**Background**
Builders of steel-beam cells need a six-axis industrial robot arm with a machine gas torch, for welding and cutting beams. They bolt it to a platform of their own and connect it to their control cabinet. The cell hangs the torch's gas hoses from above. We expect to supply 1,500 arms a year.

**Goals**
- Carry 60 kg at a reach of 2.05 m, measured from the waist axis to the wrist centre. The load's centre of gravity lies up to 100 mm in front of the tool flange and 100 mm beside its axis.
- Work at every bearing round the platform, with no dead sector, and pass the tool from front to back overhead.
- Reach 150°/s or more on the three main axes and 200°/s or more on the three wrist axes, also with the wrist axes moving together.
- Return to a taught point within 0.1 mm.
- Enter a beam whose flanges stand 220 mm apart, with the wrist but without its tool.
- Hold its pose when power fails, restart without a reference run, and let a fitter free each axis singly at the arm.

**Constraints**
- Platform: six M16 bolts. From the waist axis they lie 220 mm forward and 170 mm to each side, 170 mm forward and 220 mm to each side, and 180 mm back and 220 mm to each side. What stands still, sockets included, fits within 600 × 800 mm.
- Mass: at most 550 kg with the torch.
- Tool flange: ISO 9409-1-80-6-M8. The torch has a 25 mm shank.
- Supply: 400 V motor drives and 24 V for brakes, both in the cabinet.
- Environment: sparks, scale dust and splashed water; IP67.
- Cost: at most €18,000 to make, without cabinet.

**Design reasoning**

## What 60 kg asks of each axis

The load's centre of gravity can lie √(235² + 100²) = 255 mm from the wrist centre, since I put the flange 135 mm in front of it. My mass budget is 65 kg for the lower arm, 95 kg for the elbow with its motors, 20 kg for the forearm and 25 kg for the wrist. These masses are estimates until castings are weighed.

| Axis | Static load, arm stretched | Drive, rated |
|---|---|---|
| Shoulder | 9.81 × (60×2.13 + 25×1.88 + 20×1.42 + 95×0.95 + 65×0.45) = 3,170 Nm | 22.5 × 161 × 0.85 = 3,080 Nm |
| Elbow | 9.81 × (60×1.23 + 25×0.98 + 20×0.52 + 95×0.05) = 1,110 Nm | 1,225 Nm |
| Roll | 589 N × 0.255 m = 150 Nm | 3.8 × 61.2 × 0.85 = 198 Nm |
| Bend | 150 Nm, plus 59 Nm from turn | 6 × 61.2 × 0.85 = 312 Nm |
| Turn | 589 N × 0.1 m = 59 Nm | 105 Nm |

The shoulder is the tight axis. Holding still takes 3,170 / 161 = 19.7 Nm of its motor's 22.5 Nm.

The waist carries no weight in torque, only inertia. That is about 630 kg m² when stretched, so 3,000 Nm brings it to 175°/s in 0.65 s.

## Where the arm and its motors go

| Choice | Taken | Rejected, and why |
|---|---|---|
| Lower arm | One cheek, beside the elbow | Two cheeks: when the forearm points up, the motors behind the elbow swing down past the lower arm. The elbow's side cover reaches 171 mm from the middle, so a second cheek would have to stand outside that. |
| Wrist motors | Behind the elbow, driving through the forearm | In the wrist: the bend motor is 206 mm long, which leaves 14 mm of the 220 mm opening for gears. Moving all three motors forward would also add about 140 Nm at the shoulder. |
| Shoulder weight | Carried by the motor | A balancer: it would relieve the motor, but adds a cylinder, two pivots and cost. |
| Main links | Ductile iron | Aluminium: in the same outline it bends 2.4 times as far (170 against 70 GPa). The 550 kg limit doesn't call for the saving. |

Reach is 175 + 900 + √(175² + 960²) = 2,051 mm.

## Main axes: bought reducers with their own bearings

Each main axis has a cycloidal reducer that brings its main bearings and output seal. At the shoulder, twelve M14 bolts on a 150 mm circle carry the 7,000 Nm peak by friction. Each needs 7,000 / (0.075 × 12) = 7.8 kN, and 97 kN of preload at 0.15 gives 14.5 kN.

The waist reducer is hollow, so its motor stands beside the axis and drives through a 30/110 pair. A fixed stop would leave a dead sector. The stop pin therefore leans up to 32° either way, and the frame's lug meets it firmly only beyond half a turn. Nothing cushions it: a crash at full speed brings ½ × 630 × 3.05² = 2,930 J from arm and load, and more from the motor's rotor and the gears; pin, pivot, lug and the base's slot must still be worked out for that.

Polyurethane buffers on cast flanks stop the shoulder and elbow, but the shoulder's can't take all of an unbraked crash at full speed. The blow goes into the iron, and the screws only hold the buffers in place. The elbow's hold half as much polyurethane; whether they take its 560 J and the rotor's share has to be worked out.

## Three drives through one forearm

The roll wheel turns the forearm tube. Inside the tube run two concentric shafts, the outer for bend and the inner for turn. Spur pairs in the wrist drive 6/48 hypoid sets, and a mitre pair turns the flange.

Turn has a ratio of 43, not 61. When all three wrist axes run together its motor makes 43.1 × (60 + 41.7) + 5.4 × 41.7 = 4,610 rpm, under its 5,000. A ratio of 61 would need over 6,500 rpm.

The forearm's weakest section is the 86 mm neck behind the front bearing, bored to 63 mm. There 730 Nm gives 730,000 / 44,800 = 16 MPa, and the elbow's 3,000 Nm peak 67 MPa; ductile iron yields at 220 MPa or more. Stiffness and casting set its walls.

Play in the last roll mesh would show directly at the tool. The lay shaft's front bearing sits in an eccentric cup, which is turned from outside after the case is bolted. Set to 0.03 mm, the mesh moves the flange by 0.03 × 135 / 78 = 0.05 mm, and the torch's tip, 400 mm from the wrist centre, by 0.15 mm. Shims set the hypoid and mitre gears.

## Materials and processes at 1,500 a year

| Pieces | Material | Process and what it asks |
|---|---|---|
| Base, frame, lower arm, elbow housing, forearm tube, tilt housing | Ductile iron | Sand cast and machined; 1.5° draft, 3 mm of stock on machined faces |
| Nose, wrist fork, wrist cover | Aluminium A356 | Sand cast; each kilogram saved at the wrist takes 18 Nm off the shoulder |
| Wrist cap, cable covers, tool mount, torch sleeve | Aluminium 6061-T6 | Turned |
| Torch bracket | Aluminium 6061-T6 | Milled |
| Gears, lay shaft | 16MnCr5 | Turned, hobbed, case-hardened |
| Long shafts, gear hub | 42CrMo4 | Turned and ground |
| Flange shaft | 42CrMo4 | Forged, turned, ground |
| Two hoods | PC-ABS V0 | Injection moulded; 3 mm wall, openings that shut off at 3° |
| Plates, brackets | S355; 5052 for motor covers and gland plate | Laser cut, some bent |

The cost aim decides for castings over welded links: one casting brings cable ports, stop flanks and bearing walls together. It also decides for moulded hoods, whose tools are shared by 1,500 sets a year.

Reducers, servo motors, hypoid and mitre sets, bearings, seals, buffers and the torch are bought.

## Cables stop before the roll axis

A power and a signal harness rise through an 80 mm bore in the waist, as loose cores that take its twist. They arch over the shoulder, climb inside the lower arm and end at the elbow. None of the arm's cables passes the roll axis, so forearm and flange can each turn ±400°. With the torch fitted, its hanging hoses and igniter lead allow less.

A board in the base reads six resolvers and counts turns on its own cell when power is off. Six guarded buttons release the brakes singly, from the cabinet's 24 V.

## Building and servicing it

1. Join frame, waist reducer and shoulder reducer, and lower them onto the base over the cable tube.
2. Fit the main motors, then the lower arm with its buffers.
3. Build the elbow and forearm on a bench, set the roll mesh, and bolt them on.
4. Build the wrist on a bench and fix it with four M8 bolts and two dowels.
5. Lay the finished harnesses from the frame outward, down through the waist and up through the lower arm, and close the covers and hoods.

Three screws free the rear hood. Once the oil is drained and its plugs and bolts are undone, each wrist motor slides out with its pinion.

## Check against the brief

| Target | Verdict |
|---|---|
| 60 kg at 2.05 m | Reach met, 2,051 mm. The load is held. Lifting it at full stretch takes 3% more than the motor gives continuously, 3,170 against 3,080 Nm, so heat over a work cycle must still be checked |
| Every bearing; overhead | Met: waist ±180°, shoulder 90° back, elbow 180° back |
| Speeds | Met by ratio: 175°/s main axes; 250, 250 and 360°/s wrist |
| 0.1 mm return | Not shown. Where the load changes tooth flanks, roll play alone moves the torch's tip 0.15 mm, so that mesh must be set under 0.02 mm. The other gears' play has to be added, and the return tested |
| 220 mm opening | Met: 188 mm over cover and cap screws |
| Hold, restart, free each axis | Brakes hold 1.5 times rated motor torque or more; restart to be tested; six buttons free the axes singly, but roll and bend turn the later wrist axes with them through the gears; the buyer must still say whether that will do |
| Platform | Met: 512 × 709 mm with sockets, on the given bolts |
| 550 kg | Met: 440 kg budgeted, and I estimate 476 kg at most |
| Flange, torch, supply | Met: ISO pattern, sleeve bored 25.1 mm, 400 V motors and 24 V brakes |
| IP67 | To be tested. The hoods aren't tight; the motors and plugs under them are sealed. The rotary seals that face outward are type A and need a dust lip against scale; hoods and cables must be tried under sparks |
| €18,000 | Not costed, so castings and bought units must be priced before release; iron castings, moulded hoods and no balancer serve it |

Three more weak spots stay open. The first and the last hang on their checks; the second must be cured before release:
- If the arm comes out at 476 kg, the shoulder's continuous shortfall grows to about 8%. Lifting 1.08 × 3,080 = 3,330 Nm takes 3,330 / (161 × 0.85) = 24.3 Nm at the motor, and lowering it 3,330 × 0.85 / 161 = 17.6 Nm. In turn they heat the motor like √((24.3² + 17.6²) / 2) = 21.2 Nm, under its 22.5 Nm at standstill. Fast starts add to that, so motor heat and reducer life must still be checked for work at full stretch; if they fall short, that work needs gentler starts and pauses on the brake.
- A shoulder buffer takes about 1,400 J, while an unbraked crash at full speed brings about 2,350 J from arm and load, and more from the motor's rotor. Buffers are renewed after any crash. An arm that breaks through its stop can strike someone, so once the buffer is crushed, its iron flank and the frame's lug must be strong enough to stop the rest of the blow, rotor included. That is 2,350 − 1,400 = 950 J, and about ½ × 0.0065 kg m² × (492 rad/s)² = 790 J from the rotor, together more than the buffer itself takes. This need is missed. The force that a crushed buffer passes on has to be worked out first, and from it the sections of the lug, the flank and the 17 mm wall on which the flank partly stands. The model doesn't have this strengthening yet. The gap between frame and arm has no room for a thicker buffer.
- The bend hypoid's teeth see an estimated 2,100 MPa of contact pressure at peak torque, above the 1,500 MPa or so that case-hardened teeth endure without limit. Their life has to be worked out from how often the peak comes, and they need an endurance test. If it falls short, the peak must drop or the set grow.

design.py (build123d, millimetres) builds the pieces and their assembly, and ends with product, the parts list, where each made piece names the folder of its shop programs. Its other words: bodies: what moves as one, the first standing still; joins: how the copies of a body hold; joints: a tree, each at 0 in the pose drawn; stops: copies that meet at the end of a range; couples: gears, screws, belts and cables; followers: pushed along until they touch; cables: drawn only; order: each copy with the way it comes from, and how far; show: about six seconds of the product at work; stands: false if it is held, hung or bolted down; mounted: what a wall, door or bench holds; pushed: stays until it is moved on; yearly: how many are made in a year; spec: the ratings, loads, sizes and flows of such a product; turn: leaves its place by turning; drives: what moves each axis; tools: tool points with their payload; harnesses: wires and cables with their ends, holds and runs, cut to length; tolerances: datums, sizes and fits that matter, by piece. Part 1 of 5:

FILE: design.py
"""Six-axis industrial arm, 60 kg payload and 2.05 m reach, with a machine torch.

Each link has coordinates of its own: x forward, y to the robot's left, z up in the zero pose.
Round pieces are built about z; their profiles are lists of (diameter, z) or (diameter, z, corner radius).
"""
import functools
import math
from collections import namedtuple

from build123d import *


UP, DOWN = Rot(0, 0, 0), Rot(180, 0, 0)
FORWARD, BACKWARD = Rot(0, 90, 0), Rot(0, 90, 0) * DOWN
LEFT, RIGHT = Rot(-90, 0, 0), Rot(90, 0, 0)


def polar(radius, angle):
    return radius * math.cos(math.radians(angle)), radius * math.sin(math.radians(angle))


def ring(place, circle, count, start=0):
    """Places evenly spaced on a circle of that diameter."""
    return [place * Pos(*polar(circle / 2, start + 360 * k / count)) for k in range(count)]


def lifted(places, height):
    return [place * Pos(0, 0, height) for place in places]


# ---------------------------------------------------------------- axes and pose
SHOULDER_X, SHOULDER_Z = 175, 495
ARM_LENGTH = 900
ELBOW_OFFSET = 175
FOREARM_LENGTH = 960
FLANGE_X = 135
SHOULDER_POSE, ELBOW_POSE, ROLL_POSE, BEND_POSE, TURN_POSE = 25, 27, -40, 54, 22

BASE = FRAME = Rot(0, 0, 180)
ARM = FRAME * Pos(SHOULDER_X, 0, SHOULDER_Z) * Rot(0, SHOULDER_POSE, 0)
ELBOW = ARM * Pos(0, 0, ARM_LENGTH) * Rot(0, ELBOW_POSE, 0)
TUBE = ELBOW * Pos(0, 0, ELBOW_OFFSET) * Rot(ROLL_POSE, 0, 0)
WRIST = TUBE * Pos(FOREARM_LENGTH, 0, 0)
TILT = WRIST * Rot(0, BEND_POSE, 0)
TOOL = TILT * FORWARD * Rot(0, 0, TURN_POSE) * Pos(0, 0, FLANGE_X)

# ---------------------------------------------------------------- shop standards
DRAFT = 1.5
STOCK = 3  # on cast faces that are machined
LEAD_IN = 0.5
REAMER_ROOM = 1
DOWEL_POSITION = 0.035  # the zone in which the axis of each dowel hole lies
DOWEL_SLIP = 0.03  # a piece that slides onto two dowels is reamed this much over them
PLAY = 0.04  # a spigot is this much under its bore
PILOT_PLAY = 0.14  # the same for the reducers' output flanges and the dowelled wrist cover
CASE_PLAY = 0.06  # and for the reducers' cases, which set the centres of gears
TIGHT = (0.0105, 0.016, 0.03)  # an inner ring grips its seat by this much: k5 to and over 20, m5 from 80
HUB_GRIP = {12: 0.022, 14: 0.025, 19: 0.025, 22: 0.04, 24: 0.045, 30: 0.03, 75: 0.06}  # by shaft: the wrist's hubs are this much under it and carry the peak torque by friction; keys clock them
NEEDLE_GRIP = (0.022, 0.03)  # the bore for a needle bearing is this much under it: in steel, in aluminium
CUP_GRIP = {55: 0.04, 110: 0.08, 125: 0.08}  # by outer ring: its seat in aluminium is this much under it, and still grips when 50 K warm
PITCH = {3: 0.5, 4: 0.7, 5: 0.8, 6: 1, 8: 1.25, 10: 1.5, 12: 1.75, 14: 2}
CLEAR = {3: 3.4, 4: 4.5, 5: 5.5, 6: 6.6, 8: 9, 10: 11, 12: 13.5, 14: 15.5, 16: 18.5}
CAP_HEAD = {3: (5.5, 2.5), 4: (7, 3), 5: (8.5, 4), 6: (10, 5), 8: (13, 6), 10: (16, 8), 12: (18, 10), 14: (21, 12)}  # ISO 4762: head, key
PLUG_D, PLUG_PITCH, PLUG_LENGTH, PLUG_COLLAR = 10, 1, 8, 14  # DIN 908 M10x1
PLUG_RING = (10.2, 14, 1)  # DIN 7603 A
LOCK_WASHERS = {4: (4.3, 8, 0.5), 5: (5.3, 10, 0.6), 6: (6.4, 11, 0.7)}  # DIN 6798 A
SHEET, PLATE, HEAVY_PLATE = 2.66, 4.76, 9.53
BEND_RADIUS = {SHEET: 3, PLATE: 7}
GASKET, GASKET_GAP = 2, 1.6  # as cut, and as squeezed
RUBBER_GRIP, GROMMET_GRIP, CABLE_SEAL_GRIP = 0.3, 1, 5  # steel-cased seals, grommets and the cable seal are this much over their bores

# ---------------------------------------------------------------- reducers and motors, their insides
Reducer = namedtuple("Reducer", "flange body output pilot thick reach bolt circle count out_bolt out_circle out_count bore ratio")
WAIST_REDUCER = Reducer(347, 298, 260, 32, 30, 70, 12, 324, 16, 14, 190, 12, 120, 35)
SHOULDER_REDUCER = Reducer(284, 236, 200, 25, 30, 78, 12, 262, 16, 14, 150, 12, 44, 161)
ELBOW_REDUCER = Reducer(216, 174, 146, 20, 22, 60, 10, 196, 12, 12, 110, 10, 30, 48)
OUTPUT_PILOT = 5  # an output flange stands this deep in its link
Winding = namedtuple("Winding", "stack heads wall bore coils")  # stack, coil heads and bearing wall as shares of a motor's length; bore and coils as shares of its stator
SMALL_TOOTH_WOUND, TOOTH_WOUND = Winding((0.14, 0.56), 0.03, 0.6, 0.7, (0.73, 0.92)), Winding((0.13, 0.57), 0.03, 0.615, 0.68, (0.72, 0.92))
Motor = namedtuple("Motor", "side length flange corner pilot circle bolt notch shaft journal room stator winding collar extra", defaults=[8, 0])
# All motors have short coil heads and a wide rotor, and give their standstill torque with under 16 kPa in the air gap.
MAIN_MOTOR = Motor(146, 257, 16, 190, 130, 165, 10, 47, 28, 35, 122, 134, TOOTH_WOUND)
ELBOW_MOTOR = Motor(110, 200, 12, 148, 95, 130, 8, 37, 24, 25, 94, 100, TOOTH_WOUND)
WRIST_MOTOR = Motor(80, 180, 10, 101, 60, 90, 5, 26, 20, 25, 68, 68, SMALL_TOOTH_WOUND, 21)  # its shaft is stout, for the pinion stands far out
BEND_MOTOR = WRIST_MOTOR._replace(extra=37)  # with a longer stack: axis 5 holds the torque of axis 6 as well as its own
MOTOR_PILOT, MAIN_CASE_END = 5, MAIN_MOTOR.length - PLATE - GASKET_GAP
MOTOR_BRAKE, MOTOR_RESOLVER, MOTOR_END = (0.7, 0.8), 0.88, 0.94  # shares of a motor's length
AIR_GAP = 0.6
MAIN_SHAFT_LENGTH, MOTOR_SEAM_Z = 58, 115
MOTOR_SOCKET = (9, 9.2)  # bore and depth: motors 3 to 6 have sealed sockets, M12 power, and M12 for the resolver
MOTOR_COVER_SCREWS = [Pos(x, y) for x, y in ((-38, -67), (38, -67), (-38, 67), (38, 67), (-67, 0), (67, -36), (67, 36))]
OUTLET = Pos(MAIN_MOTOR.side / 2, 0, 220) * FORWARD * Rot(0, 0, 90)
OUTLET_WAYS = [(-11, 15), (11, 10)]  # place and bore, for power and for signal
OUTLET_SCREWS = ring(UP, 56, 2, 90)
OUTLET_WINDOW, COVER_SPOT = 44, 8.5

# ---------------------------------------------------------------- gears
Gear = namedtuple("Gear", "module teeth start end backlash shift", defaults=[0])  # the backlash comes off each gear's teeth
MITRE_BACKLASH = 0.005
WAIST_PINION, WAIST_WHEEL = Gear(2.5, 30, -132, -112, 0.09), Gear(2.5, 110, 37, 55, 0.09)
ELBOW_PINION, ELBOW_WHEEL = Gear(1.5, 20, -32, -12, 0.06), Gear(1.5, 64, 23, 37, 0.06)
MOTOR_PINION, FIRST_WHEEL = Gear(1, 17, -52, -40, 0.035), Gear(1, 130, 0, 10, 0.035)
TURN_MOTOR_PINION, TURN_WHEEL = MOTOR_PINION._replace(teeth=23), FIRST_WHEEL._replace(teeth=124)  # axis 6: the shaft of motor 5 passes this wheel
FIRST_STAGES = [(FIRST_WHEEL, MOTOR_PINION), (FIRST_WHEEL, MOTOR_PINION), (TURN_WHEEL, TURN_MOTOR_PINION)]  # axes 4, 5, 6
LAY_PINION, ROLL_WHEEL = Gear(1.5, 13, 153, 177, 0.015, 0.3), Gear(1.5, 104, 0, 22, 0.015, -0.3)
WRIST_GEAR = Gear(1.25, 39, 0, 10, 0.025)
BEND_GEAR = WRIST_GEAR._replace(end=15)  # wider: axis 5 carries 305 N m rated and 780 at its peak, with the share of axis 6
HYPOID_TEETH, CROWN_TEETH, MITRE_TEETH, MITRE_MODULE = 6, 48, 18, 4


def spacing(a, b):
    return a.module * (a.teeth + b.teeth) / 2


def tip(gear):
    return gear.module * (gear.teeth + 2 + 2 * gear.shift)


def meshed(a, angle, b, direction):
    """The angle of gear b, which lies in that direction from gear a, when a stands at its angle."""
    return direction + 180 - (180 - a.teeth * (direction - angle)) % 360 / b.teeth


def tight(shaft):
    return shaft - HUB_GRIP[shaft]


def wheel_profile(gear, shaft, hub, length):
    return [(tight(shaft), 0), (tip(gear), 0), (tip(gear), gear.end), (hub, gear.end), (hub, length), (tight(shaft), length)]


Key = namedtuple("Key", "width height length shaft hub")  # DIN 6885 A, with the depths of its keyways
INNER_KEY, SMALL_KEY, MITRE_KEY, ROLL_KEY = Key(4, 4, 16, 2.5, 1.8), Key(5, 5, 16, 3, 2.3), Key(6, 6, 28, 3.5, 2.8), Key(8, 7, 25, 4, 3.3)
HUB_LENGTH, BEND_HUB_LENGTH = 20, 25

# ---------------------------------------------------------------- bearings, seals and circlips
Bearing = namedtuple("Bearing", "kind number bore outside width")
TUBE_FRONT_BEARING, TUBE_REAR_BEARING = Bearing("taper roller", 32918, 90, 125, 23), Bearing("taper roller", 32916, 80, 110, 20)
LAY_FRONT_BEARING, LAY_REAR_BEARING = Bearing("needle", "NK15/16", 15, 23, 16), Bearing("ball", 6201, 12, 32, 10)
SHAFT_BEARING, SHAFT_NEEDLES = Bearing("ball", 6006, 30, 55, 13), Bearing("needle", "HK1414 RS", 14, 20, 14)
PINION_BEARING, PINION_NEEDLES = Bearing("double-row angular contact ball", 3304, 20, 52, 22.2), Bearing("needle", "NK25/20", 25, 33, 20)
TILT_BEARING, HUB_BEARING = Bearing("taper roller", 32907, 35, 55, 14), Bearing("taper roller", 32911, 55, 80, 17)
HUB_THRUST, RACEWAY = Bearing("needle thrust", "AXK80105", 80, 105, 4), 1
FLANGE_FRONT_BEARING, FLANGE_REAR_BEARING = Bearing("taper roller", 32906, 30, 47, 12), Bearing("taper roller", 32905, 25, 42, 12)
MOTOR_BEARINGS = {35: (72, 17), 25: (52, 15)}
Seal = namedtuple("Seal", "shaft outside width")
WAIST_SEAL, TUBE_SEAL, SHAFT_SEAL, FLANGE_SEAL = Seal(90, 110, 12), Seal(110, 140, 12), Seal(30, 47, 7), Seal(35, 47, 7)
TILT_SEAL, CHEEK_SEAL = Seal(110, 130, 7), Seal(110, 135, 7)  # in the far and the near cheek of the fork
MOTOR_SEALS, MOTOR_SEAL_Z = {35: Seal(35, 47, 6), 25: Seal(25, 35, 6)}, 1  # by journal; each stands against a shoulder, and keeps the gear oil from winding and brake
SEALING_CAP, HUB_CAP = Seal(0, 47, 8), Seal(0, 62, 8)
SHIM = 0.5  # DIN 988, measured at assembly and ground to size
SHIMS = {"Roll": (80, 100), "Cover": (35, 45), "Cap": (35, 45), "Flange": (37, 47),  # for the preload of taper bearings
         "Hub": (55, 68), "Crown": (85, 105), "Mitre": (30, 42),  # for the play of the crown wheels of axes 5 and 6, and of the mitre gears
         "Pinion": (20, 28), "Shaft": (14, 20)}  # for the mounting distance that is marked on each hypoid pinion, and for the float of the inner shaft
CIRCLIPS = {12: (11.5, 1), 14: (13.4, 1), 30: (28.6, 1.5)}  # DIN 471, by shaft: groove, thickness
CORD, CORD_GROOVE = 2, (1.6, 2.65)  # O-rings; depth and width of their grooves
REDUCER_RING_Z, MOTOR_RING_Z, COVER_RING_Z, CAP_RING_Z = 7, -2.7, 71.2, 79


def cup_seat(bearing):
    return bearing.outside - CUP_GRIP[bearing.outside]


def groove(shaft, face, way):
    """Profile points of a circlip groove beside a hub's face."""
    bottom, thick = CIRCLIPS[shaft]
    a, b = sorted((face, face + way * (thick + 0.1)))
    return [(shaft, a), (bottom, a), (bottom, b), (shaft, b)]


def gland(d, z):
    """Profile points of the groove for an O-ring that lies at z on a spigot."""
    floor, a, b = d - 2 * CORD_GROOVE[0], z - CORD_GROOVE[1] / 2, z + CORD_GROOVE[1] / 2
    return [(d, a), (floor, a), (floor, b), (d, b)]


OUTLET_COVER = [(0, -6), (OUTLET_WINDOW - PLAY, -6), *gland(OUTLET_WINDOW - PLAY, MOTOR_RING_Z), (OUTLET_WINDOW - PLAY, 0), (70, 0), (70, 9), (62, 13), (0, 13)]

# ---------------------------------------------------------------- base
FOOT_WIDTH, FOOT_LENGTH, FOOT_THICK = 512, 676, 24
BASE_REAR = FOOT_WIDTH / 2 - FOOT_LENGTH
WAIST_SEAT_Z = 235
WAIST_SEAT = Pos(0, 0, WAIST_SEAT_Z)
BASE_TOP = WAIST_SEAT_Z - WAIST_REDUCER.reach
BASE_CEILING = 140
BASE_DOME = [(0, -STOCK), (446, -STOCK), (446, FOOT_THICK + 2), (432, FOOT_THICK + 2, 6), (416, 92, 40), (290, 128, 12), (284, BASE_TOP + OUTPUT_PILOT + STOCK), (0, BASE_TOP + OUTPUT_PILOT + STOCK)]
BASE_VAULT = [(0, -STOCK), (413, -STOCK), (393, 83, 28), (256, 120, 8), (244, BASE_CEILING - STOCK, 6), (0, BASE_CEILING - STOCK)]
BOX_WIDTH, BOX_HEIGHT, BOX_WALL, BOX_FLOOR = 290, 138, 14, 9  # the sealed room of the boards; the vault before it drains
ANCHORS = [Pos(x, side * y, FOOT_THICK) for x, y in ((220, 170), (170, 220), (-180, 220)) for side in (1, -1)]  # M16
SLEEVE_D, SLEEVE_DEPTH = 25, 12  # H7, for guide sleeves under the two rear anchors
ANCHOR_FACE = 40
DRAIN, DRAIN_DEPTH = (180, 262, -12, 12, 10), 4
BOTTOM_PLATE, BOTTOM_SIZE = Pos(0, 0, 10) * DOWN, (402, -174)  # it closes the vault under the harness: diameter, rear edge
BOTTOM_SCREWS, BOTTOM_BOSS = ring(UP, 384, 4, 45), 34
# The waist's stop pin leans either way in its slot, so that the frame's lug meets it firmly only beyond half a turn.
STOP_PIVOT, STOP_PIVOT_SIZE, STOP_LEAN = Pos(212, 0, 130), (12, 7.5, 60), 32  # pivot: outside, bore, length
STOP_PIN_D, STOP_PIN_ENDS, STOP_EYE = 30, (-14, 98), 12.5
STOP_TOWER, STOP_NICHE, STOP_SLOT_FLOOR, STOP_WEEP = (175, 249, -64, 64, 14), (150, 228, -20, 92, 10), 108, 6
STOP_SLOT = 2 * (BASE_TOP + OUTPUT_PILOT - STOP_PIVOT.position.Z) * math.tan(math.radians(STOP_LEAN)) + STOP_PIN_D / math.cos(math.radians(STOP_LEAN))
STOP_HOLES = [(Pos(STOP_TOWER[1], 0, z) * FORWARD, d, depth) for z, d, depth in ((STOP_PIVOT.position.Z, STOP_PIVOT_SIZE[0], 78), (STOP_SLOT_FLOOR + 3.5, STOP_WEEP, 30))]
BULKHEAD = Pos(-185, 0, 48) * FORWARD
CABLE_SEAL, CABLE_SEAL_WAYS = (68, 24), [(12, 14.5), (-15, 9)]  # outside, length; place and bore, for power and for signal
EARTH_POINT = Pos(-290, 55, 20)
PANEL = Pos(BASE_REAR, 0, 72) * Location(Plane((0, 0, 0), x_dir=(0, -1, 0), z_dir=(-1, 0, 0)))
PANEL_SIZE, PANEL_WINDOW = (264, 116), (224, 84)
PANEL_SCREWS = [Pos(x, y) for x in (-120, 0, 120) for y in (-50, 50)]
HATCH = Pos(-305, 0, BOX_HEIGHT) * Rot(0, 0, 90)
HATCH_SIZE, HATCH_WINDOW = (236, 156), (200, 120)
HATCH_SCREWS = [Pos(x, y) for x in (-109, -36, 36, 109) for y in (-69, 0, 69) if y or abs(x) > 100]
POWER_SOCKET, POWER_CUTOUT, POWER_SCREWS = Pos(-36, -18), (86, 35), [Pos(x, y) for x in (-51.5, 51.5) for y in (-16, 16)]  # size 16 B
SIGNAL_SOCKET, SIGNAL_CUTOUT, SIGNAL_SCREWS = Pos(72, -18), 20.5, ring(UP, 32, 4, 45)  # M23
BUTTONS, BUTTON_D, BUTTON_PITCH, BUTTON_NUT = [Pos(22 * k - 55, 27) for k in range(6)], 8, 0.75, (11, 2)  # nut: across flats, height
GUARD, GUARD_WELL, GUARD_SCREWS = (-80, 80, 12, 42, 5), 16, [Pos(x, 27) for x in (-72, 72)]  # each button lies sunk in a well of the guard
BRAKE_BOARD, BRAKE_BOARD_SIZE, BRAKE_POSTS = Pos(0, 22), (190, 36), [Pos(x, y) for x, y in ((-89, -12), (-89, 12), (0, -12), (89, -12), (89, 12))]
MEASURING_BOARD_SIZE, MEASURING_POSTS = (180, 104), [Pos(x, y) for x in (-84, 0, 84) for y in (-46, 46)]
CELL_HOLDER, CELL_PEGS = Pos(76, -10), [Pos(0, -8.5), Pos(0, 8.5)]
MEASURING_INPUTS_X, MEASURING_INPUTS_Y = range(-48, 63, 22), 30
BOARD, STANDOFF, STANDOFF_HOLE = 1.6, 12, 4.2
BUTTON_BODY, BUTTON_BUSH, BUTTON_TOP = STANDOFF - PLATE, STANDOFF + 3.5, STANDOFF + 6.5
CABLE_TUBE_D, CABLE_TUBE_SEAT, WAIST_HOLLOW = 90, 90.09, 94
CABLE_TUBE = [(80, -22, 3.5), (CABLE_TUBE_SEAT, -22), (CABLE_TUBE_SEAT, 0), (WAIST_HOLLOW - PILOT_PLAY, 0), *gland(WAIST_HOLLOW - PILOT_PLAY, REDUCER_RING_Z), (WAIST_HOLLOW - PILOT_PLAY, 120),
              (CABLE_TUBE_D, 120), (CABLE_TUBE_D, 152), (80, 152, 3.5)]

# ---------------------------------------------------------------- frame
DECK_Z, DECK_CEILING, DECK_FACE = 318, 294, 386
DECK = [(0, WAIST_SEAT_Z - 9), (376, WAIST_SEAT_Z - 9), (376, 301, 34), (0, DECK_Z)]
WAIST_MOTOR = Pos(-spacing(WAIST_PINION, WAIST_WHEEL), 0, 403) * Rot(0, 0, 90)
PEDESTAL, PINION_WELL, WELL_FLOOR = 148, 112, 267
CHEEK_R, CHEEK_Y, DISH_D = 150, -72, 268
CHEEK_FOOT = [(62, 370), (62, 250), (190, 250), (288, 292, 40)]
CHIN_RIB = [(280, 302), (296, 302, 2), (308, 358, 2), (290, 358)]  # zero mark of the waist
CHEEK_SLOPE = [(4, 680), (4, 470, 260), (58, 325, 90), (150, 262), (200, 262), (200, 680)]  # (y, z): the rim sweeps out into the deck
CHEEK_PLAN = [(340, 30), (215, 62, 200), (60, 170), (60, 200), (340, 200)]
CHIN_POCKET = [(214, 287, 8), (270, 308, 10), (280, 368, 8), (230, 348, 8), (196, 339, 8)]
NAPE_POCKET, NAPE_TONGUE, NAPE_TONGUE_LENGTH = Pos(128, -6, 339) * BACKWARD, (-7, 19, -32, 32, 12), 40
SHOULDER_SEAT = Pos(SHOULDER_X, CHEEK_Y, SHOULDER_Z) * LEFT
SHOULDER_MOTOR = Pos(SHOULDER_X, -22, SHOULDER_Z) * LEFT * Rot(0, 0, 180)
DISH_PLUGS = [Pos(SHOULDER_X + dx, y, SHOULDER_Z + dz) * LEFT for dx, y, dz in ((96, 1, 22), (20, -6, 98), (0, -16, -108))]  # level, fill and drain of axis 2
WAIST_PLUG = Pos(WAIST_MOTOR.position.X, 1 - PEDESTAL / 2, 350) * RIGHT  # axis 1 is filled here
WAIST_DRAIN = Pos(0, 1 - WAIST_REDUCER.body / 2, -42) * RIGHT  # and drained at the foot of its reducer
WAIST_LUG, WAIST_LUG_SIDES = (-248, -195, 200, 256, 3), (15, 32)  # it meets the stop pin: outline, half width at its tip and its root
REST_PAD, REST_PAD_SIZE = Pos(0, -189, 264) * RIGHT, (130, 44)  # the frame lies on it to be machined
MAST_LUG, MAST_Y = (50, 96, 300, 384), 62
MAST = Pos(66, MAST_Y + PLATE, 354) * RIGHT
MAST_SCREWS = [Pos(0, -14), Pos(0, 14)]
MAST_PLATE = [(12, -26, 8), (12, 30, 8), (-38, 72, 20), (-38, 190, 12), (-100, 190, 30), (-160, 130, 20), (-160, 44, 12), (-50, 30, 20), (-14, -26, 8)]
MAST_WINDOW, MAST_WINDOW_D = Pos(-118, 102), 46
MAST_SLOT = 16  # the cables are laid into the window through it, from behind
MAST_TIES = [(-14, 48.9, 426), (14, 53.6, 426)]  # power, signal
SHOULDER_RANGE, STOP_OVERRUNS = (-90, 150), (3, 1)  # degrees from upright; each buffer meets its lug this far beyond
SHOULDER_LUG, LUG_TOP = [(0, 135), (0, 210, 4), (34, 207, 10), (69, 142), (37, 114)], -117  # (behind the struck face, out from the axis)
LUG_WEB = [(-26, 132), (-22, 140), (-0.5, 141, 14), (-0.5, 175), (10, 175), (10, 128)]  # it rounds the lug's root

# ---------------------------------------------------------------- harness brackets
BRACKET_Y, BRACKET_WIDTH = -90, 36
BRACKET_SCREWS = [Pos(0, -10), Pos(0, 10)]
BRACKET_FOOT, BRACKET_RISER, BRACKET_HEIGHT = 10, 16, 96
FRAME_BRACKET = Pos(SHOULDER_X, BRACKET_Y, SHOULDER_Z) * RIGHT * Rot(0, 0, 238) * Pos(168, 0)
FRAME_BRACKET_SEAT, FRAME_BRACKET_PAD = (44, 48), (39, 104, 8)  # the pad braces the shoulder's two lugs against each other
NOSE_BRACKET = Pos(182, BRACKET_Y, 81) * RIGHT
NOSE_STRAP, NOSE_STRAP_WIDTH = Pos(3, 25), 30  # on the nose the riser stands beside the screws, clear of the lower arm when a damper is crushed
NOSE_FOOT = (-BRACKET_FOOT, 9, -BRACKET_WIDTH / 2, NOSE_STRAP.position.Y + NOSE_STRAP_WIDTH / 2, 2)
CLIP_HEIGHT, CLIP_REACH, CLIP_TIE, TIE_SLOT = 25, 52, 38, (5, 12, 2)
CLIP_SLOTS = [Pos(CLIP_TIE + x, 0) for x in (-7, 7)]
BRACKET_TIES, BRACKET_LANES = (44, 82), (11, -9)  # heights of the tie slots; where the power and the signal trunk lie

# ---------------------------------------------------------------- lower arm
ARM_PARTING, ARM_FACE, ARM_BACK = -143, -96, -192
ARM_NEAR = [(ARM_PARTING, 123, 89), (-114, 121, 87), (ARM_FACE, 80, 50)]  # y, radius at the shoulder, radius at the elbow
ARM_FAR = [(ARM_PARTING, 123, 89), (-160, 118, 87), (-178, 100, 79), (ARM_BACK, 66, 54)]
ARM_ROOM = [(-108, 76, 47), (-122, 109, 75), (-155, 107, 75), (-164, 101, 73), (-171, 91, 68), (-177, 78, 60), (-180, 62, 50)]
ARM_RIDGE = (4, 7)  # height, half width
ARM_PAD = (250, 316, 126)  # from, to, front: the calibration pad on the ridge
ARM_PAD_FACE = Pos(ARM_PAD[2] - 3, ARM_PARTING, sum(ARM_PAD[:2]) / 2) * FORWARD
ARM_SEAT_Y, ARM_BOLT_Y = CHEEK_Y - SHOULDER_REDUCER.reach, -175
ARM_HUBS = [(0, SHOULDER_REDUCER, 154, 122), (ARM_LENGTH, ELBOW_REDUCER, 113, -92)]  # z, reducer, radius and length of the relief
ARM_WINDOWS, ARM_WINDOW = (470, 638), (62, 82, 20)
ARM_PORTS, ARM_PORT = (268, 668), (64, 150, 30)  # for the harness
ARM_CLIPS = [Pos(-36, ARM_BACK + 1, z) * RIGHT for z in (140, 790)]
ARM_RECESS_Y, ARM_STEP_Z, RECESS_WALL = -120, 212, 17  # the lugs of the frame pass over this recess
ARM_OVAL, ARM_OVAL_SIZE = Pos(0, ARM_FACE, 236) * RIGHT, (100, 34, 1.5)  # the foundry's sunk field
STOP_RADIUS, WEDGE_ANGLE, WEDGE_FOOT, WEDGE_TOP = 176, 7, 145, -77  # the shoulder's buffers stand on the flanks of a wedge that is cast on the arm
BUFFER_SIZE, BUFFER_PLATE, BUFFER_WELL, BUFFER_THREAD = (60, 41, 50), 4, 14, 14  # each takes some 1400 J when crushed to half its length
BUFFER_SEATS = [Rot(0, hand * WEDGE_ANGLE, 0) * Pos(0, WEDGE_TOP - BUFFER_SIZE[1] / 2, STOP_RADIUS) * Rot(0, hand * 90, 0) * Rot(-DRAFT, 0, 0) for hand in (-1, 1)]
# The elbow's dampers are wedges on sloping shoulders, flush with the flanks of the arm. Each meets the lug of the elbow housing squarely
DAMPER_SIZE, DAMPER_TIP, DAMPER_CORNER = (62, 34, 40), 28, 6
DAMPER_SLOPE, DAMPER_RADIUS, DAMPER_Y = 39, 124, -121
ELBOW_LUG_SIZE, ELBOW_LUG_FILLET = (40, 48, 48), 4
DAMPER_SETBACK = ELBOW_LUG_SIZE[1] / 2 + DAMPER_SIZE[2] + BUFFER_PLATE
DAMPER_SEATS = [Pos(0, DAMPER_Y, ARM_LENGTH) * Rot(0, hand * DAMPER_SLOPE, 0) * Pos(hand * DAMPER_RADIUS, 0, -DAMPER_SETBACK) * Rot(-DRAFT, 0, 90 - 90 * hand) for hand in (-1, 1)]
ARM_ROOM_PLAN = [(112, 168, 30), (112, 690), (14, 772, 20)]  # half of it; its gable leaves a wall under each damper

# ---------------------------------------------------------------- elbow
CASE_HALF, CASE_LOW, CASE_HIGH, CASE_CORNER = 92, 10, 296, 42
CASE_REAR, CASE_FLOOR, CASE_SEAM, CASE_ROOF, CASE_FRONT, NOSE_END = 89, 100, 145, 179, 207, 325
ELBOW_SEAT_Y = ARM_SEAT_Y + ELBOW_REDUCER.reach
ELBOW_SEAT = Pos(0, ELBOW_SEAT_Y, 0) * LEFT
DRUM_D, DRUM_Y, DRUM_ROOM, DRUM_DEPTH = 222, -36, 167, 39
ELBOW_MOTOR_ANGLE, ELBOW_MOTOR_WAY = 225, 40
ELBOW_MOTOR_SEAT = Pos(0, DRUM_Y, 0) * LEFT * Pos(*polar(spacing(ELBOW_PINION, ELBOW_WHEEL), ELBOW_MOTOR_ANGLE))
ROLL_AXIS = Pos(0, 0, ELBOW_OFFSET) * FORWARD
LAY_AXIS = ROLL_AXIS * Pos(spacing(LAY_PINION, ROLL_WHEEL), 0)
WRIST_DRIVES = [(LAY_AXIS, 155, 62), (ROLL_AXIS, 215, CASE_REAR), (ROLL_AXIS, 145, 74)]  # axes 4, 5, 6: wheel's axis, angle and seat of the motor
WRIST_MOTOR_SEATS = [axis * Pos(*polar(spacing(MOTOR_PINION, FIRST_WHEEL), angle), x) * DOWN for axis, angle, x in WRIST_DRIVES]
PINION_WAY = 28
REAR_FACE_LOW, PAD_LOW = 130, 113
MOTOR_PADS = [(62, [(69, 192, 4), (-7, 192, 4)]), (74, [(80, 273, 4), (4, 273, 4), (4, 199, 11), (-7, 194, 2)])]  # x of the seat, upper corners (y, z)
CASE_BOLTS = [Pos(CASE_SEAM, side * 79, z) * FORWARD for z in (52, 110, 258) for side in (1, -1)]
CASE_DOWELS = [Pos(CASE_SEAM, y, z) * FORWARD for y, z in ((0, 280), (-58, 31))]
DOWEL = (8, 20)
CASE_GRIP, POCKET_WIDTH, POCKET_Y, POCKET_CORNER = 25, 24, 71, 7
CASE_BOSSES = [Pos(115, CASE_HALF + 4, z) * LEFT for z in (184, 262)]  # M8, for the user's equipment
CASE_PAD = (104, 128, 58, 156, 5)  # the long pad beside the side hood
DRAIN_PLUG, FILL_PLUG = Pos(CASE_FRONT - 1, 42, 48) * FORWARD, Pos(116, ELBOW_SEAT_Y, 200) * RIGHT
DRUM_PLUGS = [Pos(x, DRUM_Y, z) * LEFT for x, z in ((52, 44), (0, -66))]  # fill and drain of axis 3
GLAND_WALL, GLAND_LOW = 112, -58
GLAND = Pos(GLAND_WALL, 52, -23) * FORWARD * Rot(0, 0, 90)
GLAND_COVER = [(0, 0), (62, 0), (62, 9), (46, 9), (45, 24), (0, 24)]
GLAND_WAYS, GLAND_WINDOW, GLAND_SCREWS = [(-9.5, 21), (11.5, 17)], 40, ring(UP, 51, 2, 20)
GLAND_SEAT, GLAND_PLATE_SIZE, GLAND_PORT = GLAND * Pos(0, 0, -PLATE), (74, 62), 57  # the plugs of motors 3 to 6 pass the port behind the plate
GLAND_PLATE_SCREWS = [Pos(x, y) for x in (-29.5, 29.5) for y in (-23, 23)]
TRUNKS = (17.8, 13)  # power and signal, beyond the shoulder
GROMMETS = {"Power": (11.2, OUTLET_WAYS[0][1], 13), "Signal": (5.4, OUTLET_WAYS[1][1], 13),  # bore, outside, length
            "Power trunk": (TRUNKS[0], GLAND_WAYS[0][1], 24), "Trunk": (TRUNKS[1], GLAND_WAYS[1][1], 24)}
NOSE_CLAMP, CLAMP_SIZE, CLAMP_WAYS = Pos(CASE_FRONT, -22, 48) * FORWARD * Rot(0, 0, -20), (53, 30, 27), (14.5, -14.5)  # DIN 3015-3
ELBOW_LUG, ELBOW_LUG_FOOT = Pos(0, ELBOW_SEAT_Y) * RIGHT * Rot(0, 0, 37.5) * Pos(135, 0), (50, 58, 10)  # the side is faced round the lug's foot
NOSE_CONE = [(0, CASE_FRONT - 10), (180, CASE_FRONT - 10), (168, NOSE_END + STOCK), (0, NOSE_END + STOCK)]
TUBE_REAR_X, TUBE_FRONT_X = 202, 288  # shoulders of the outer rings
TUBE_SEAL_X = NOSE_END - TUBE_SEAL.width - 1
NOSE_BORE = [(TUBE_SEAL.outside, NOSE_END), (TUBE_SEAL.outside, TUBE_SEAL_X), (cup_seat(TUBE_FRONT_BEARING), TUBE_SEAL_X), (cup_seat(TUBE_FRONT_BEARING), TUBE_FRONT_X),
             (116, TUBE_FRONT_X), (102, TUBE_REAR_X), (cup_seat(TUBE_REAR_BEARING), TUBE_REAR_X), (cup_seat(TUBE_REAR_BEARING), CASE_ROOF), (162, CASE_ROOF), (162, CASE_SEAM)]
LAY_FRONT_X, LAY_FLOAT = 181, 0.4  # the lay shaft floats between its rear bearing and the floor of its cup
# The cup is eccentric. When the gear case is bolted up, it is turned from outside by its slotted stem until the roll wheel runs without play, and locked by a nut
LAY_CUP_D, LAY_CUP_END, LAY_THROW = 42, 200, 0.2
CUP_STEM, CUP_THREAD, CUP_STEM_END, CUP_SLOT, CUP_RING_X = 12, 8, 219, (1.6, 2), 203
CUP_WASHER, CUP_NUT = (8.4, 16, 1.6), (13, 6.8)  # ISO 7089 and ISO 4032
CUP_NUT_X, CUP_FLUTE = CASE_FRONT - 0.5, 21  # socket and screwdriver reach the nut along a flute under the nose
LAY_CUP = [(0, LAY_FRONT_X), (LAY_CUP_D - PLAY, LAY_FRONT_X), (LAY_CUP_D - PLAY, LAY_CUP_END), (CUP_STEM - 2 * PLAY, LAY_CUP_END), *gland(CUP_STEM - 2 * PLAY, CUP_RING_X),
           (CUP_STEM - 2 * PLAY, CUP_NUT_X - 0.5), (CUP_THREAD, CUP_NUT_X - 0.5), (CUP_THREAD, CUP_STEM_END), (0, CUP_STEM_END)]
LAY_CUP_AXIS, LAY_CUP_MOUTH = LAY_AXIS * Pos(0, LAY_THROW), Pos(0, -LAY_THROW, LAY_FRONT_X) * DOWN
LAY_CUP_BORE, CUP_THREAD_LENGTH = LAY_FRONT_BEARING.outside - NEEDLE_GRIP[0], CUP_STEM_END - CUP_NUT_X - 1
HOOD_WALL, HOOD_REAR, HOOD_LOW = 3, -168, 106
HOOD_FILLET, SHUT_OFF = 1.6, 3  # inside corners of both hoods; lean of the edges of their openings, along which the mould shuts
POST_D, POST_THREAD = 11.112, 8  # 7/16 inch bar
POST_STUD = [(0, -13), (POST_THREAD, -13), (POST_THREAD, -3), (6, -3), (6, 0)]
HOOD_POSTS = [Pos(CASE_REAR, y, z) * BACKWARD * Rot(0, 0, way) for y, z, way in ((42, 282, 180), (-74, 150, 90), (-42, 282, 180))]  # x points to the hood's skin
POST_LENGTH, LONG_POST_LENGTH = 200, 220  # the long one reaches past the motor of axis 5
HOOD_SEATS = list(zip(HOOD_POSTS, (POST_LENGTH, POST_LENGTH, LONG_POST_LENGTH)))
HOOD_SCREWS = [post * Pos(0, 0, length + HOOD_WALL) for post, length in HOOD_SEATS]
TOMMY_HOLE = Pos(6, 0, POST_LENGTH - 25) * FORWARD
HOOD_NOTCHES = [(-50, -1, 127, 9), (82, 110, REAR_FACE_LOW + 1, 2)]  # rear, near side, top and corner of the openings for drum and harness and for the housing's step
HOOD_THUMB = Pos(48, 0, 274) * LEFT
SIDE_HOOD = [(DRUM_Y, [(100, -60), (100, 158), (-124, 150), (-114, -26)], 30),
             (CASE_HALF + 2, [(97, -54), (97, 154), (-120, 146), (-109, -19)], 30),
             (171, [(24, -17), (40, 126), (-114, 136), (-104, -16)], 28)]  # y, corners, radius
SIDE_HOOD_STEP = (80, 104)  # below the housing's side, the side hood ends at this x and z
SIDE_HOOD_STEP_Y = CASE_HALF + 1.5
SIDE_HOOD_POST = Pos(19, DRUM_Y, 96) * LEFT  # its end stands in a socket of the side hood
POST_SOCKET = [(11.9, 192), (15.5, 192), (16, 206), (11.4, 206)]
SIDE_HOOD_SCREWS = [Pos(x, DRUM_Y, z) * LEFT for x, z in ((-72, -66), (58, -80))]

# ---------------------------------------------------------------- forearm
FORK_REAR = -210
TUBE_START, TUBE_END = 142, FOREARM_LENGTH + FORK_REAR
ROLL_WHEEL_X, ROLL_WHEEL_BORE, ROLL_NUT = 154, 75, (70, 2, 92, 12)  # KM14: thread, pitch, outside, width
ROLL_SHOULDER = TUBE_REAR_X - TUBE_REAR_BEARING.width - SHIM
TUBE_COLLAR = NOSE_END + 2
TUBE_SPINDLE = [(ROLL_NUT[0], TUBE_START), (ROLL_NUT[0], ROLL_WHEEL_X - 2), (67, ROLL_WHEEL_X - 2), (67, ROLL_WHEEL_X + 1), (ROLL_WHEEL_BORE, ROLL_WHEEL_X + 1),
                (ROLL_WHEEL_BORE, ROLL_SHOULDER), (TUBE_REAR_BEARING.bore, ROLL_SHOULDER), (TUBE_REAR_BEARING.bore, 206), (86, 206), (86, 286), (TUBE_FRONT_BEARING.bore, 286),
                (TUBE_FRONT_BEARING.bore, TUBE_FRONT_X + TUBE_FRONT_BEARING.width), (TUBE_SEAL.shaft, TUBE_FRONT_X + TUBE_FRONT_BEARING.width), (TUBE_SEAL.shaft, TUBE_COLLAR)]
TUBE_SKIN = [(77, TUBE_START - STOCK), (91, 204), (97, 286), (97, 305), (116, 307), (116, TUBE_COLLAR - 4), (160, TUBE_COLLAR - STOCK), (158, 346, 6), (108, 376, 36), (102, 525), (100, 690)]
TUBE_ROOM = [(49, 100), (49, 195), (41, 196), (41, 212), (60, 232), (66, 350), (86, 410), (82, 690), (41, 718), (41, 790)]
TUBE_FLARE = [(650, 47, 47, 45), (684, 51, 50, 46), (712, 65, 52, 36), (734, 83.5, 53.5, 22)]  # x, half width, half height, corner
TUBE_PAD = (664, 696, 30, 52)  # from, to, width, top: the calibration pad
JOINT_FACE = (84, 54, 22)  # half width, half height, corner
JOINT = Pos(TUBE_END, 0, 0) * FORWARD
WRIST_BOLTS = [Pos(u, v) for u in (-42, 42) for v in (-70, 70)]
WRIST_DOWELS = [Pos(-40, -36), Pos(-40, 36)]
WRIST_GRIP, BOLT_NOTCH = 16, (55, 31)  # the notches for the bolt heads begin at this y and z

# ---------------------------------------------------------------- shafts to the wrist
INNER_D, OUTER_D, INNER_SEAT = SHAFT_NEEDLES.bore, SHAFT_BEARING.bore, 12
LAY_WHEEL_X, TURN_WHEEL_X, BEND_WHEEL_X = 103, 125, 130
BEND_GEAR_X, TURN_GEAR_X = 771, 777
THRUST_WASHER, INNER_FLOAT = (14.2, 26, 1), 0.2  # the inner shaft's gears stand against its shoulders, and it floats on the outer shaft between them
SHAFT_BEARINGS_X = (183.5, BEND_GEAR_X - BEND_HUB_LENGTH)  # outer faces; the rear one lies clear of the roll wheel's grip
SHAFT_SPRING, SPRING_WAVES, SPRING_FITTED, SPRING_FREE = (47.3, 54.6, 0.8), 4, 2.5, 3.7  # the rear one slides in its bore on a wave spring, which preloads both with 300 N
SHAFT_SEAT_DEPTHS = (SHAFT_BEARING.width + SPRING_FITTED, SHAFT_BEARING.width)
SHAFT_SEATS = (SHAFT_BEARING.outside + 0.03, SHAFT_BEARING.outside)  # the rear one is bored over size, for the roll wheel and the taper bearing close it
SHAFT_SPACER = (OUTER_D + 0.1, 37, 0, SHAFT_BEARINGS_X[0] - BEND_WHEEL_X - BEND_HUB_LENGTH)
LAY_END = LAY_FRONT_X + LAY_FRONT_BEARING.width - LAY_FLOAT
LAY_SHAFT = [(0, 90.5), (LAY_REAR_BEARING.bore, 90.5), (LAY_REAR_BEARING.bore, CASE_FLOOR), (INNER_D, CASE_FLOOR), *groove(INNER_D, LAY_WHEEL_X, -1),
             (INNER_D, LAY_WHEEL_X + HUB_LENGTH), (16.5, LAY_WHEEL_X + HUB_LENGTH), (16.5, LAY_PINION.start), (tip(LAY_PINION), LAY_PINION.start),
             (tip(LAY_PINION), LAY_PINION.end), (16.5, LAY_PINION.end), (16.5, LAY_FRONT_X - 1), (LAY_FRONT_BEARING.bore, LAY_FRONT_X - 1), (LAY_FRONT_BEARING.bore, LAY_END), (0, LAY_END)]
OUTER_ENDS, OUTER_STOCK = (TURN_WHEEL_X + THRUST_WASHER[2], TURN_GEAR_X - SHIM - THRUST_WASHER[2] - INNER_FLOAT), (31.75, 19.05)
NEEDLE_DEPTHS = (1, 42)  # two needle bearings at each end keep the inner shaft square under its overhung gear; the deep ones run in grease
NEEDLE_SEAT = NEEDLE_DEPTHS[1] + SHAFT_NEEDLES.width  # the needle bearings' seals part the oil of the gear case from that of the wrist
NEEDLE_BORE = SHAFT_NEEDLES.outside - NEEDLE_GRIP[0]
OUTER_SHAFT = [(NEEDLE_BORE, OUTER_ENDS[0]), (OUTER_D, OUTER_ENDS[0]), *groove(OUTER_D, BEND_WHEEL_X, -1), (OUTER_D, 210), (OUTER_STOCK[0], 210),
               (OUTER_STOCK[0], 722), (OUTER_D, 722), *groove(OUTER_D, BEND_GEAR_X, 1), (OUTER_D, OUTER_ENDS[1]), (NEEDLE_BORE, OUTER_ENDS[1]),
               (NEEDLE_BORE, OUTER_ENDS[1] - NEEDLE_SEAT), (OUTER_STOCK[1], OUTER_ENDS[1] - NEEDLE_SEAT), (OUTER_STOCK[1], OUTER_ENDS[0] + NEEDLE_SEAT), (NEEDLE_BORE, OUTER_ENDS[0] + NEEDLE_SEAT)]
INNER_ENDS, INNER_ROOM = (TURN_WHEEL_X - HUB_LENGTH - 3, TURN_GEAR_X + HUB_LENGTH + 3), (26, 4)  # the front end turns in a recess of the fork
INNER_SHAFT = [(0, INNER_ENDS[0]), (INNER_SEAT, INNER_ENDS[0]), *groove(INNER_SEAT, TURN_WHEEL_X - HUB_LENGTH, -1), (INNER_SEAT, TURN_WHEEL_X), (INNER_D, TURN_WHEEL_X),
               (INNER_D, TURN_GEAR_X), (INNER_SEAT, TURN_GEAR_X), *groove(INNER_SEAT, TURN_GEAR_X + HUB_LENGTH, 1), (INNER_SEAT, INNER_ENDS[1]), (0, INNER_ENDS[1])]
LAY_KEYS = [LAY_WHEEL_X + HUB_LENGTH / 2]
OUTER_KEYS = [BEND_WHEEL_X + BEND_HUB_LENGTH / 2, BEND_GEAR_X - BEND_HUB_LENGTH / 2]
INNER_KEYS = [TURN_WHEEL_X - HUB_LENGTH / 2, TURN_GEAR_X + HUB_LENGTH / 2]
ROLL_KEY_X = 169
FIRST_WHEEL_BLANK, HOLLOW_WHEEL_BLANK = wheel_profile(FIRST_WHEEL, INNER_D, 26, HUB_LENGTH), wheel_profile(FIRST_WHEEL, OUTER_D, 41, BEND_HUB_LENGTH)
TURN_WHEEL_BLANK = wheel_profile(TURN_WHEEL, INNER_SEAT, 26, HUB_LENGTH)
WRIST_GEAR_BLANK, HOLLOW_GEAR_BLANK = wheel_profile(WRIST_GEAR, INNER_SEAT, 24, HUB_LENGTH), wheel_profile(BEND_GEAR, OUTER_D, 41, BEND_HUB_LENGTH)
ROLL_WHEEL_BLANK = wheel_profile(ROLL_WHEEL, ROLL_WHEEL_BORE, 90, ROLL_SHOULDER - ROLL_WHEEL_X)
WHEEL_HOLES, WHEEL_HOLE_D = ring(Pos(0, 0, FIRST_WHEEL.end), 84, 6, 30), 25
WAIST_PINION_BLANK = [(38, WAIST_PINION.start), (tip(WAIST_PINION), WAIST_PINION.start), (tip(WAIST_PINION), WAIST_PINION.end), (50, WAIST_PINION.end), (50, -8),
                      (MAIN_MOTOR.shaft, -8), (MAIN_MOTOR.shaft, -MAIN_SHAFT_LENGTH - 1), (38, -MAIN_SHAFT_LENGTH - 1)]

# ---------------------------------------------------------------- wrist
FORK_ROWS = [(FORK_REAR - STOCK, -84, 84, 54, 22), (-190, -84, 84, 54, 22), (-130, -79, 82, 55, 18), (-45, -66, 80, 58, 16)]  # x, y0, y1, half height, corner
FORK_GAP, FORK_ROOT, FORK_FACE, FORK_BACK, FORK_SWING = 21, 140, 74, -86, 150
FORK_CHEEKS = [(0, FORK_BACK - STOCK - 2), (96, FORK_BACK - STOCK), (138, -79, 10), (150, -52, 24), (158, 10), (171, 52, 40), (171, FORK_FACE + STOCK), (0, FORK_FACE + STOCK + 3)]
FORK_POCKETS = [(1, -158, -70, 74, 18), (-1, -140, -70, 44, 22)]  # side, from, to, width, floor
FORK_PAD = ((-102, -70, -15, 15, 3), 36)  # outline and top of the calibration pad in the upper pocket
FORK_PLUG = Pos(-186, -82, 8) * RIGHT
FORK_BOSSES, FORK_BOSS_FACES = [Pos(-146, 80, 26) * LEFT, Pos(-106, 79, 32) * LEFT], (34, 24)  # M8, for the user's equipment
FORK_RECESS = (74, (-124, -98, -28, 12, 7))  # floor and outline

FORK_JOINT = Pos(FORK_REAR, 0, 0) * FORWARD
COVER_D, COVER_BORE, COVER_CIRCLE, COVER_GRIP, COVER_NOTCH, COVER_START = 171, 138, 152, 7, 14, 20
COVER_SCREWS = ring(Pos(0, 0, FORK_FACE), COVER_CIRCLE, 9, COVER_START)
COVER_DOWEL, COVER_DOWEL_DEPTH = (6, 14), 8.5
COVER_DOWELS = [Rot(0, 0, angle) * Pos(COVER_CIRCLE / 2, 0, FORK_FACE) for angle in (120, 280)]  # they keep the crown wheel's bearing on its centre
COVER_PULL = Pos(-58, 0, 92)  # M5, by which the cover is drawn out of its bore

# ---------------------------------------------------------------- inside the wrist
PINION_ANGLE = 72
PINION_CENTRES = [Pos(*polar(spacing(WRIST_GEAR, WRIST_GEAR), hand * PINION_ANGLE)) for hand in (1, -1)]  # axes 5 and 6
PINION_AXES = [FORWARD * centre for centre in PINION_CENTRES]
GEAR_FLOOR = -162
GEAR_ROOM = [(44, -74, 28), (44, 74, 28), (-28.5, 74, 14), (-28.5, -74, 14)]
PINION_GEARS_X = (BEND_GEAR_X - BEND_GEAR.end - FOREARM_LENGTH, TURN_GEAR_X - FOREARM_LENGTH)
NEEDLES_X, RING_NIP = -96, 0.25  # the outer rings, which may be 0.12 under their width, stand this much out of their seats, and the retainer bears on them alone
PINION_BEARING_X, PINION_SEAT = GEAR_FLOOR - RING_NIP, 19
WIDE_GEAR_BLANK, PINION_GEAR_BLANK = wheel_profile(BEND_GEAR, PINION_SEAT, 30, BEND_HUB_LENGTH), wheel_profile(WRIST_GEAR, PINION_SEAT, 30, PINION_BEARING_X - PINION_GEARS_X[1])
LONG_SPACER = (PINION_SEAT + 0.2, 27, 0, PINION_BEARING_X - PINION_GEARS_X[0] - BEND_HUB_LENGTH)
NEEDLES_END = NEEDLES_X + PINION_NEEDLES.width
PINION_BORES = [(PINION_BEARING.outside, PINION_BEARING_X + PINION_BEARING.width), (PINION_NEEDLES.outside + 0.2, NEEDLES_X), (PINION_NEEDLES.outside - NEEDLE_GRIP[1], NEEDLES_END), (23, -56)]  # bore, its end
RETAINER, RETAINER_WAYS = [(43, -73, 27), (43, 73, 27), (-23, 73, 12), (-23, -73, 12)], (43, 28)  # outline; holes for the pinions and for the inner shaft
RETAINER_THICK, RETAINER_SINK = 9.3, 13.44  # ground flat on the side of the bearings; the gears pass over its ISO 10642 screws
RETAINER_SCREWS, RETAINER_THREAD = [Pos(u, side * v) for u, v in ((-15, 62), (-8, 22), (34.5, 20)) for side in (1, -1)], 17
HYPOID_SPAN, HYPOID_RADII, HYPOID_LEAD = (-74.5, -46), (7.6, 9.5, 10.9), 39  # teeth from and to; root, pitch, tip
HYPOID_RUN_OUT, HYPOID_NECK, HYPOID_BODY = 6.5, 22.2, 27
Crown = namedtuple("Crown", "hand outside seat back screw circle dowel tooth")  # a tooth at its tip and its root: radius, flank angles
BEND_CROWN = Crown(1, 135, 61, 67, 6, 70, (8, 16), ([(47.5, 7.1, 9.3), (57.5, -1.8, 0.3), (67, -10.5, -9)], [(47.5, 6.2, 10.2), (57.5, -3.6, 2.1), (67, -12.8, -7)]))
TURN_CROWN = Crown(-1, 124, 64, 69, 5, 68, (5, 10), ([(48, 6.6, 8.9), (55, 0.5, 2.7), (61.5, -5.3, -3.5)], [(48, 6, 9.8), (55, -1.3, 4.3), (61.5, -7.4, -1.7)]))
CROWN_TIP, CROWN_ROOT, CROWN_PILOT = 54.5, 57.7, 84
CROWN_HOLES, CROWN_DOWELS = 12, 3  # the dowels carry the peak torque without the screws' friction
CROWN_SLOT_PLAY = (1, 0.04)  # along and across: the dowels are tight in the carrier and slide into jig-ground radial slots, so the pilot alone centres the crown wheel
TILT_DOWEL_BORE, HUB_DOWEL_BORE = (crown.dowel[0] - 0.02 for crown in (BEND_CROWN, TURN_CROWN))  # nothing shuts these dowels in, so their holes grip them
MITRE_D, MITRE_FACE, MITRE_FRONT, MITRE_BACK = 74, 17, 26, 40.5
MITRE_SHANK, MITRE_SHANK_END, MITRE_KEY_Y = 22, 73, 57  # of the pinion
MITRE_BORE, MITRE_SEAT = 24, (4, 36)  # of the gear: it grips the flange shaft from and to
BAND_D, BAND, SEAL_Y = 128, 26, 26.5
BAND_PAD, BAND_PAD_SIZE = Pos(0, -59, 0) * RIGHT, (38, 30, 7)  # the calibration pad is sunk, so that the housing passes the fork's bore
LAND_END = SEAL_Y + TILT_SEAL.width
CHEEK_STEP = LAND_END + 1.5
TILT_BEARING_Y, HUB_BEARING_Y, TILT_END = BEND_CROWN.seat - TILT_BEARING.width, 41, -55
TILT_OUTSIDE = [(90, TILT_END), (90, -39), (93, -LAND_END), (TILT_SEAL.shaft, -LAND_END), (TILT_SEAL.shaft, -BAND), (BAND_D, -BAND), (BAND_D, BAND), (TILT_SEAL.shaft, BAND),
                (TILT_SEAL.shaft, LAND_END), (93, LAND_END), (90, 39), (CROWN_PILOT - PLAY, 48), (CROWN_PILOT - PLAY, BEND_CROWN.seat)]
TILT_BORE = [(TILT_BEARING.outside, BEND_CROWN.seat), (TILT_BEARING.outside, TILT_BEARING_Y), (48, TILT_BEARING_Y), (48, -26), (MITRE_D + 1.5, -26), (MITRE_D + 1.5, -HUB_BEARING_Y),
             (HUB_BEARING.outside, -HUB_BEARING_Y), (HUB_BEARING.outside, TILT_END)]
TILT_CHAMBER, CHAMBER_ENDS = [(0, -27), (92, -27, 8), (92, 26, 8), (70, 27), (70, 40), (0, 40)], (36, -42)
MITRE_ROOM = [(0, CHAMBER_ENDS[1]), (65, CHAMBER_ENDS[1]), (78, -35.5), (78, 0), (0, 0)]
FLANGE_BEARING_X, FLANGE_REAR_X, FLANGE_SEAL_X, SEALING_CAP_X = 40, 45.5, 59.5, -55
JOURNAL_END = FLANGE_REAR_X + FLANGE_REAR_BEARING.width
FLANGE_D, FLANGE_RECESS, FLANGE_CIRCLE = 100, (50, 6), 80  # ISO 9409-1-80-6-M8
FLANGE_SHAFT = [(0, -MITRE_SEAT[1]), (MITRE_BORE, -MITRE_SEAT[1]), (MITRE_BORE, -MITRE_SEAT[0]), (29, -MITRE_SEAT[0]), (29, FLANGE_BEARING_X - 1.5), (30, FLANGE_BEARING_X - 1),
                (30, 52), (FLANGE_SEAL.shaft, 52), (FLANGE_SEAL.shaft, 66), (37, 66), (37, 92, 4), (70, 96), (76, 116, 3), (FLANGE_D - 2 * LEAD_IN, 119), (FLANGE_D, 119 + LEAD_IN), (FLANGE_D, FLANGE_X),
                (FLANGE_RECESS[0], FLANGE_X), (FLANGE_RECESS[0], FLANGE_X - FLANGE_RECESS[1]), (0, FLANGE_X - FLANGE_RECESS[1])]
FLANGE_BOLTS, FLANGE_DOWEL = ring(UP, FLANGE_CIRCLE, 6, 30), Pos(-FLANGE_CIRCLE / 2, 0)
FLANGE_KEY_X, FLANGE_TAIL, END_THREAD = -sum(MITRE_SEAT) / 2, Pos(0, 0, -MITRE_SEAT[1]) * DOWN, (8, 19)
END_WASHERS, END_NIP = {"Flange": (32, 3), "Hub": (42, 4)}, 0.3  # outside, thickness; their shafts end this far inside the inner rings
GEAR_WASHER = (28, 5)  # an end washer too: it clamps gear and bearing on each hypoid pinion, against the thrust that draws the pinion into mesh
# The gear hub stands in the far cheek by itself, drawn onto its thrust bearing by the taper bearing in the cap; it carries the far side of the tilt housing.
CAP_BEARING_Y, HUB_SHIM_Y = 74, HUB_BEARING_Y + HUB_BEARING.width
HUB_END, THRUST_FLOOR, THRUST_BORE = CAP_BEARING_Y + TILT_BEARING.width, TURN_CROWN.back + HUB_THRUST.width + RACEWAY + SHIM, HUB_THRUST.outside + 0.1
GEAR_HUB = [(tight(MITRE_SHANK), MITRE_BACK), (HUB_BEARING.bore, MITRE_BACK), (HUB_BEARING.bore, HUB_SHIM_Y + SHIM), (CROWN_PILOT - PLAY, HUB_SHIM_Y + SHIM), (CROWN_PILOT - PLAY, TURN_CROWN.seat),
            (43, TURN_CROWN.seat), (43, CAP_BEARING_Y - SHIM), (TILT_BEARING.bore, CAP_BEARING_Y - SHIM), (TILT_BEARING.bore, HUB_END - END_NIP), (tight(MITRE_SHANK), HUB_END - END_NIP)]
CAP_BORE, CAP_GRIP, CAP_END, FAR_FLOOR, FAR_ROOM = 66, 5, 95, THRUST_FLOOR - SHIM - STOCK, TURN_CROWN.outside + 3
CAP_SCREWS = ring(Pos(0, 0, -FORK_BACK), 80, 6, 30)
WRIST_CAP = [(48, FAR_FLOOR), (CAP_BORE - PLAY, FAR_FLOOR), *gland(CAP_BORE - PLAY, CAP_RING_Z), (CAP_BORE - PLAY, -FORK_BACK), (92, -FORK_BACK), (92, CAP_GRIP - FORK_BACK), (70, CAP_GRIP - FORK_BACK), (70, CAP_END),
             (HUB_CAP.outside, CAP_END), (HUB_CAP.outside, CAP_END - HUB_CAP.width), (cup_seat(TILT_BEARING), CAP_END - HUB_CAP.width), (cup_seat(TILT_BEARING), CAP_BEARING_Y), (48, CAP_BEARING_Y)]
WRIST_COVER = [(0, TILT_BEARING_Y), (TILT_BEARING.bore, TILT_BEARING_Y), (TILT_BEARING.bore, BEND_CROWN.seat + SHIM), (43, BEND_CROWN.seat + SHIM), (43, BEND_CROWN.back + 1), (COVER_BORE - PILOT_PLAY, BEND_CROWN.back + 1),
               *gland(COVER_BORE - PILOT_PLAY, COVER_RING_Z), (COVER_BORE - PILOT_PLAY, FORK_FACE), (COVER_D, FORK_FACE), (COVER_D, 85), (132, 92), (76, 92), (73, 90.5), (30, 90.5), (28, 89.5), (0, 89.5)]

# ---------------------------------------------------------------- tool
MOUNT_FACE, MOUNT_GRIP = 20, 11
TOOL_MOUNT = [(0, -5), (FLANGE_RECESS[0] - PLAY, -5), (FLANGE_RECESS[0] - PLAY, 0), (112, 0), (112, 8), (100, MOUNT_FACE), (0, MOUNT_FACE)]
MOUNT_SCREWS = [Pos(x, y, MOUNT_FACE) for x in (-14, 14) for y in (-12, 12)]
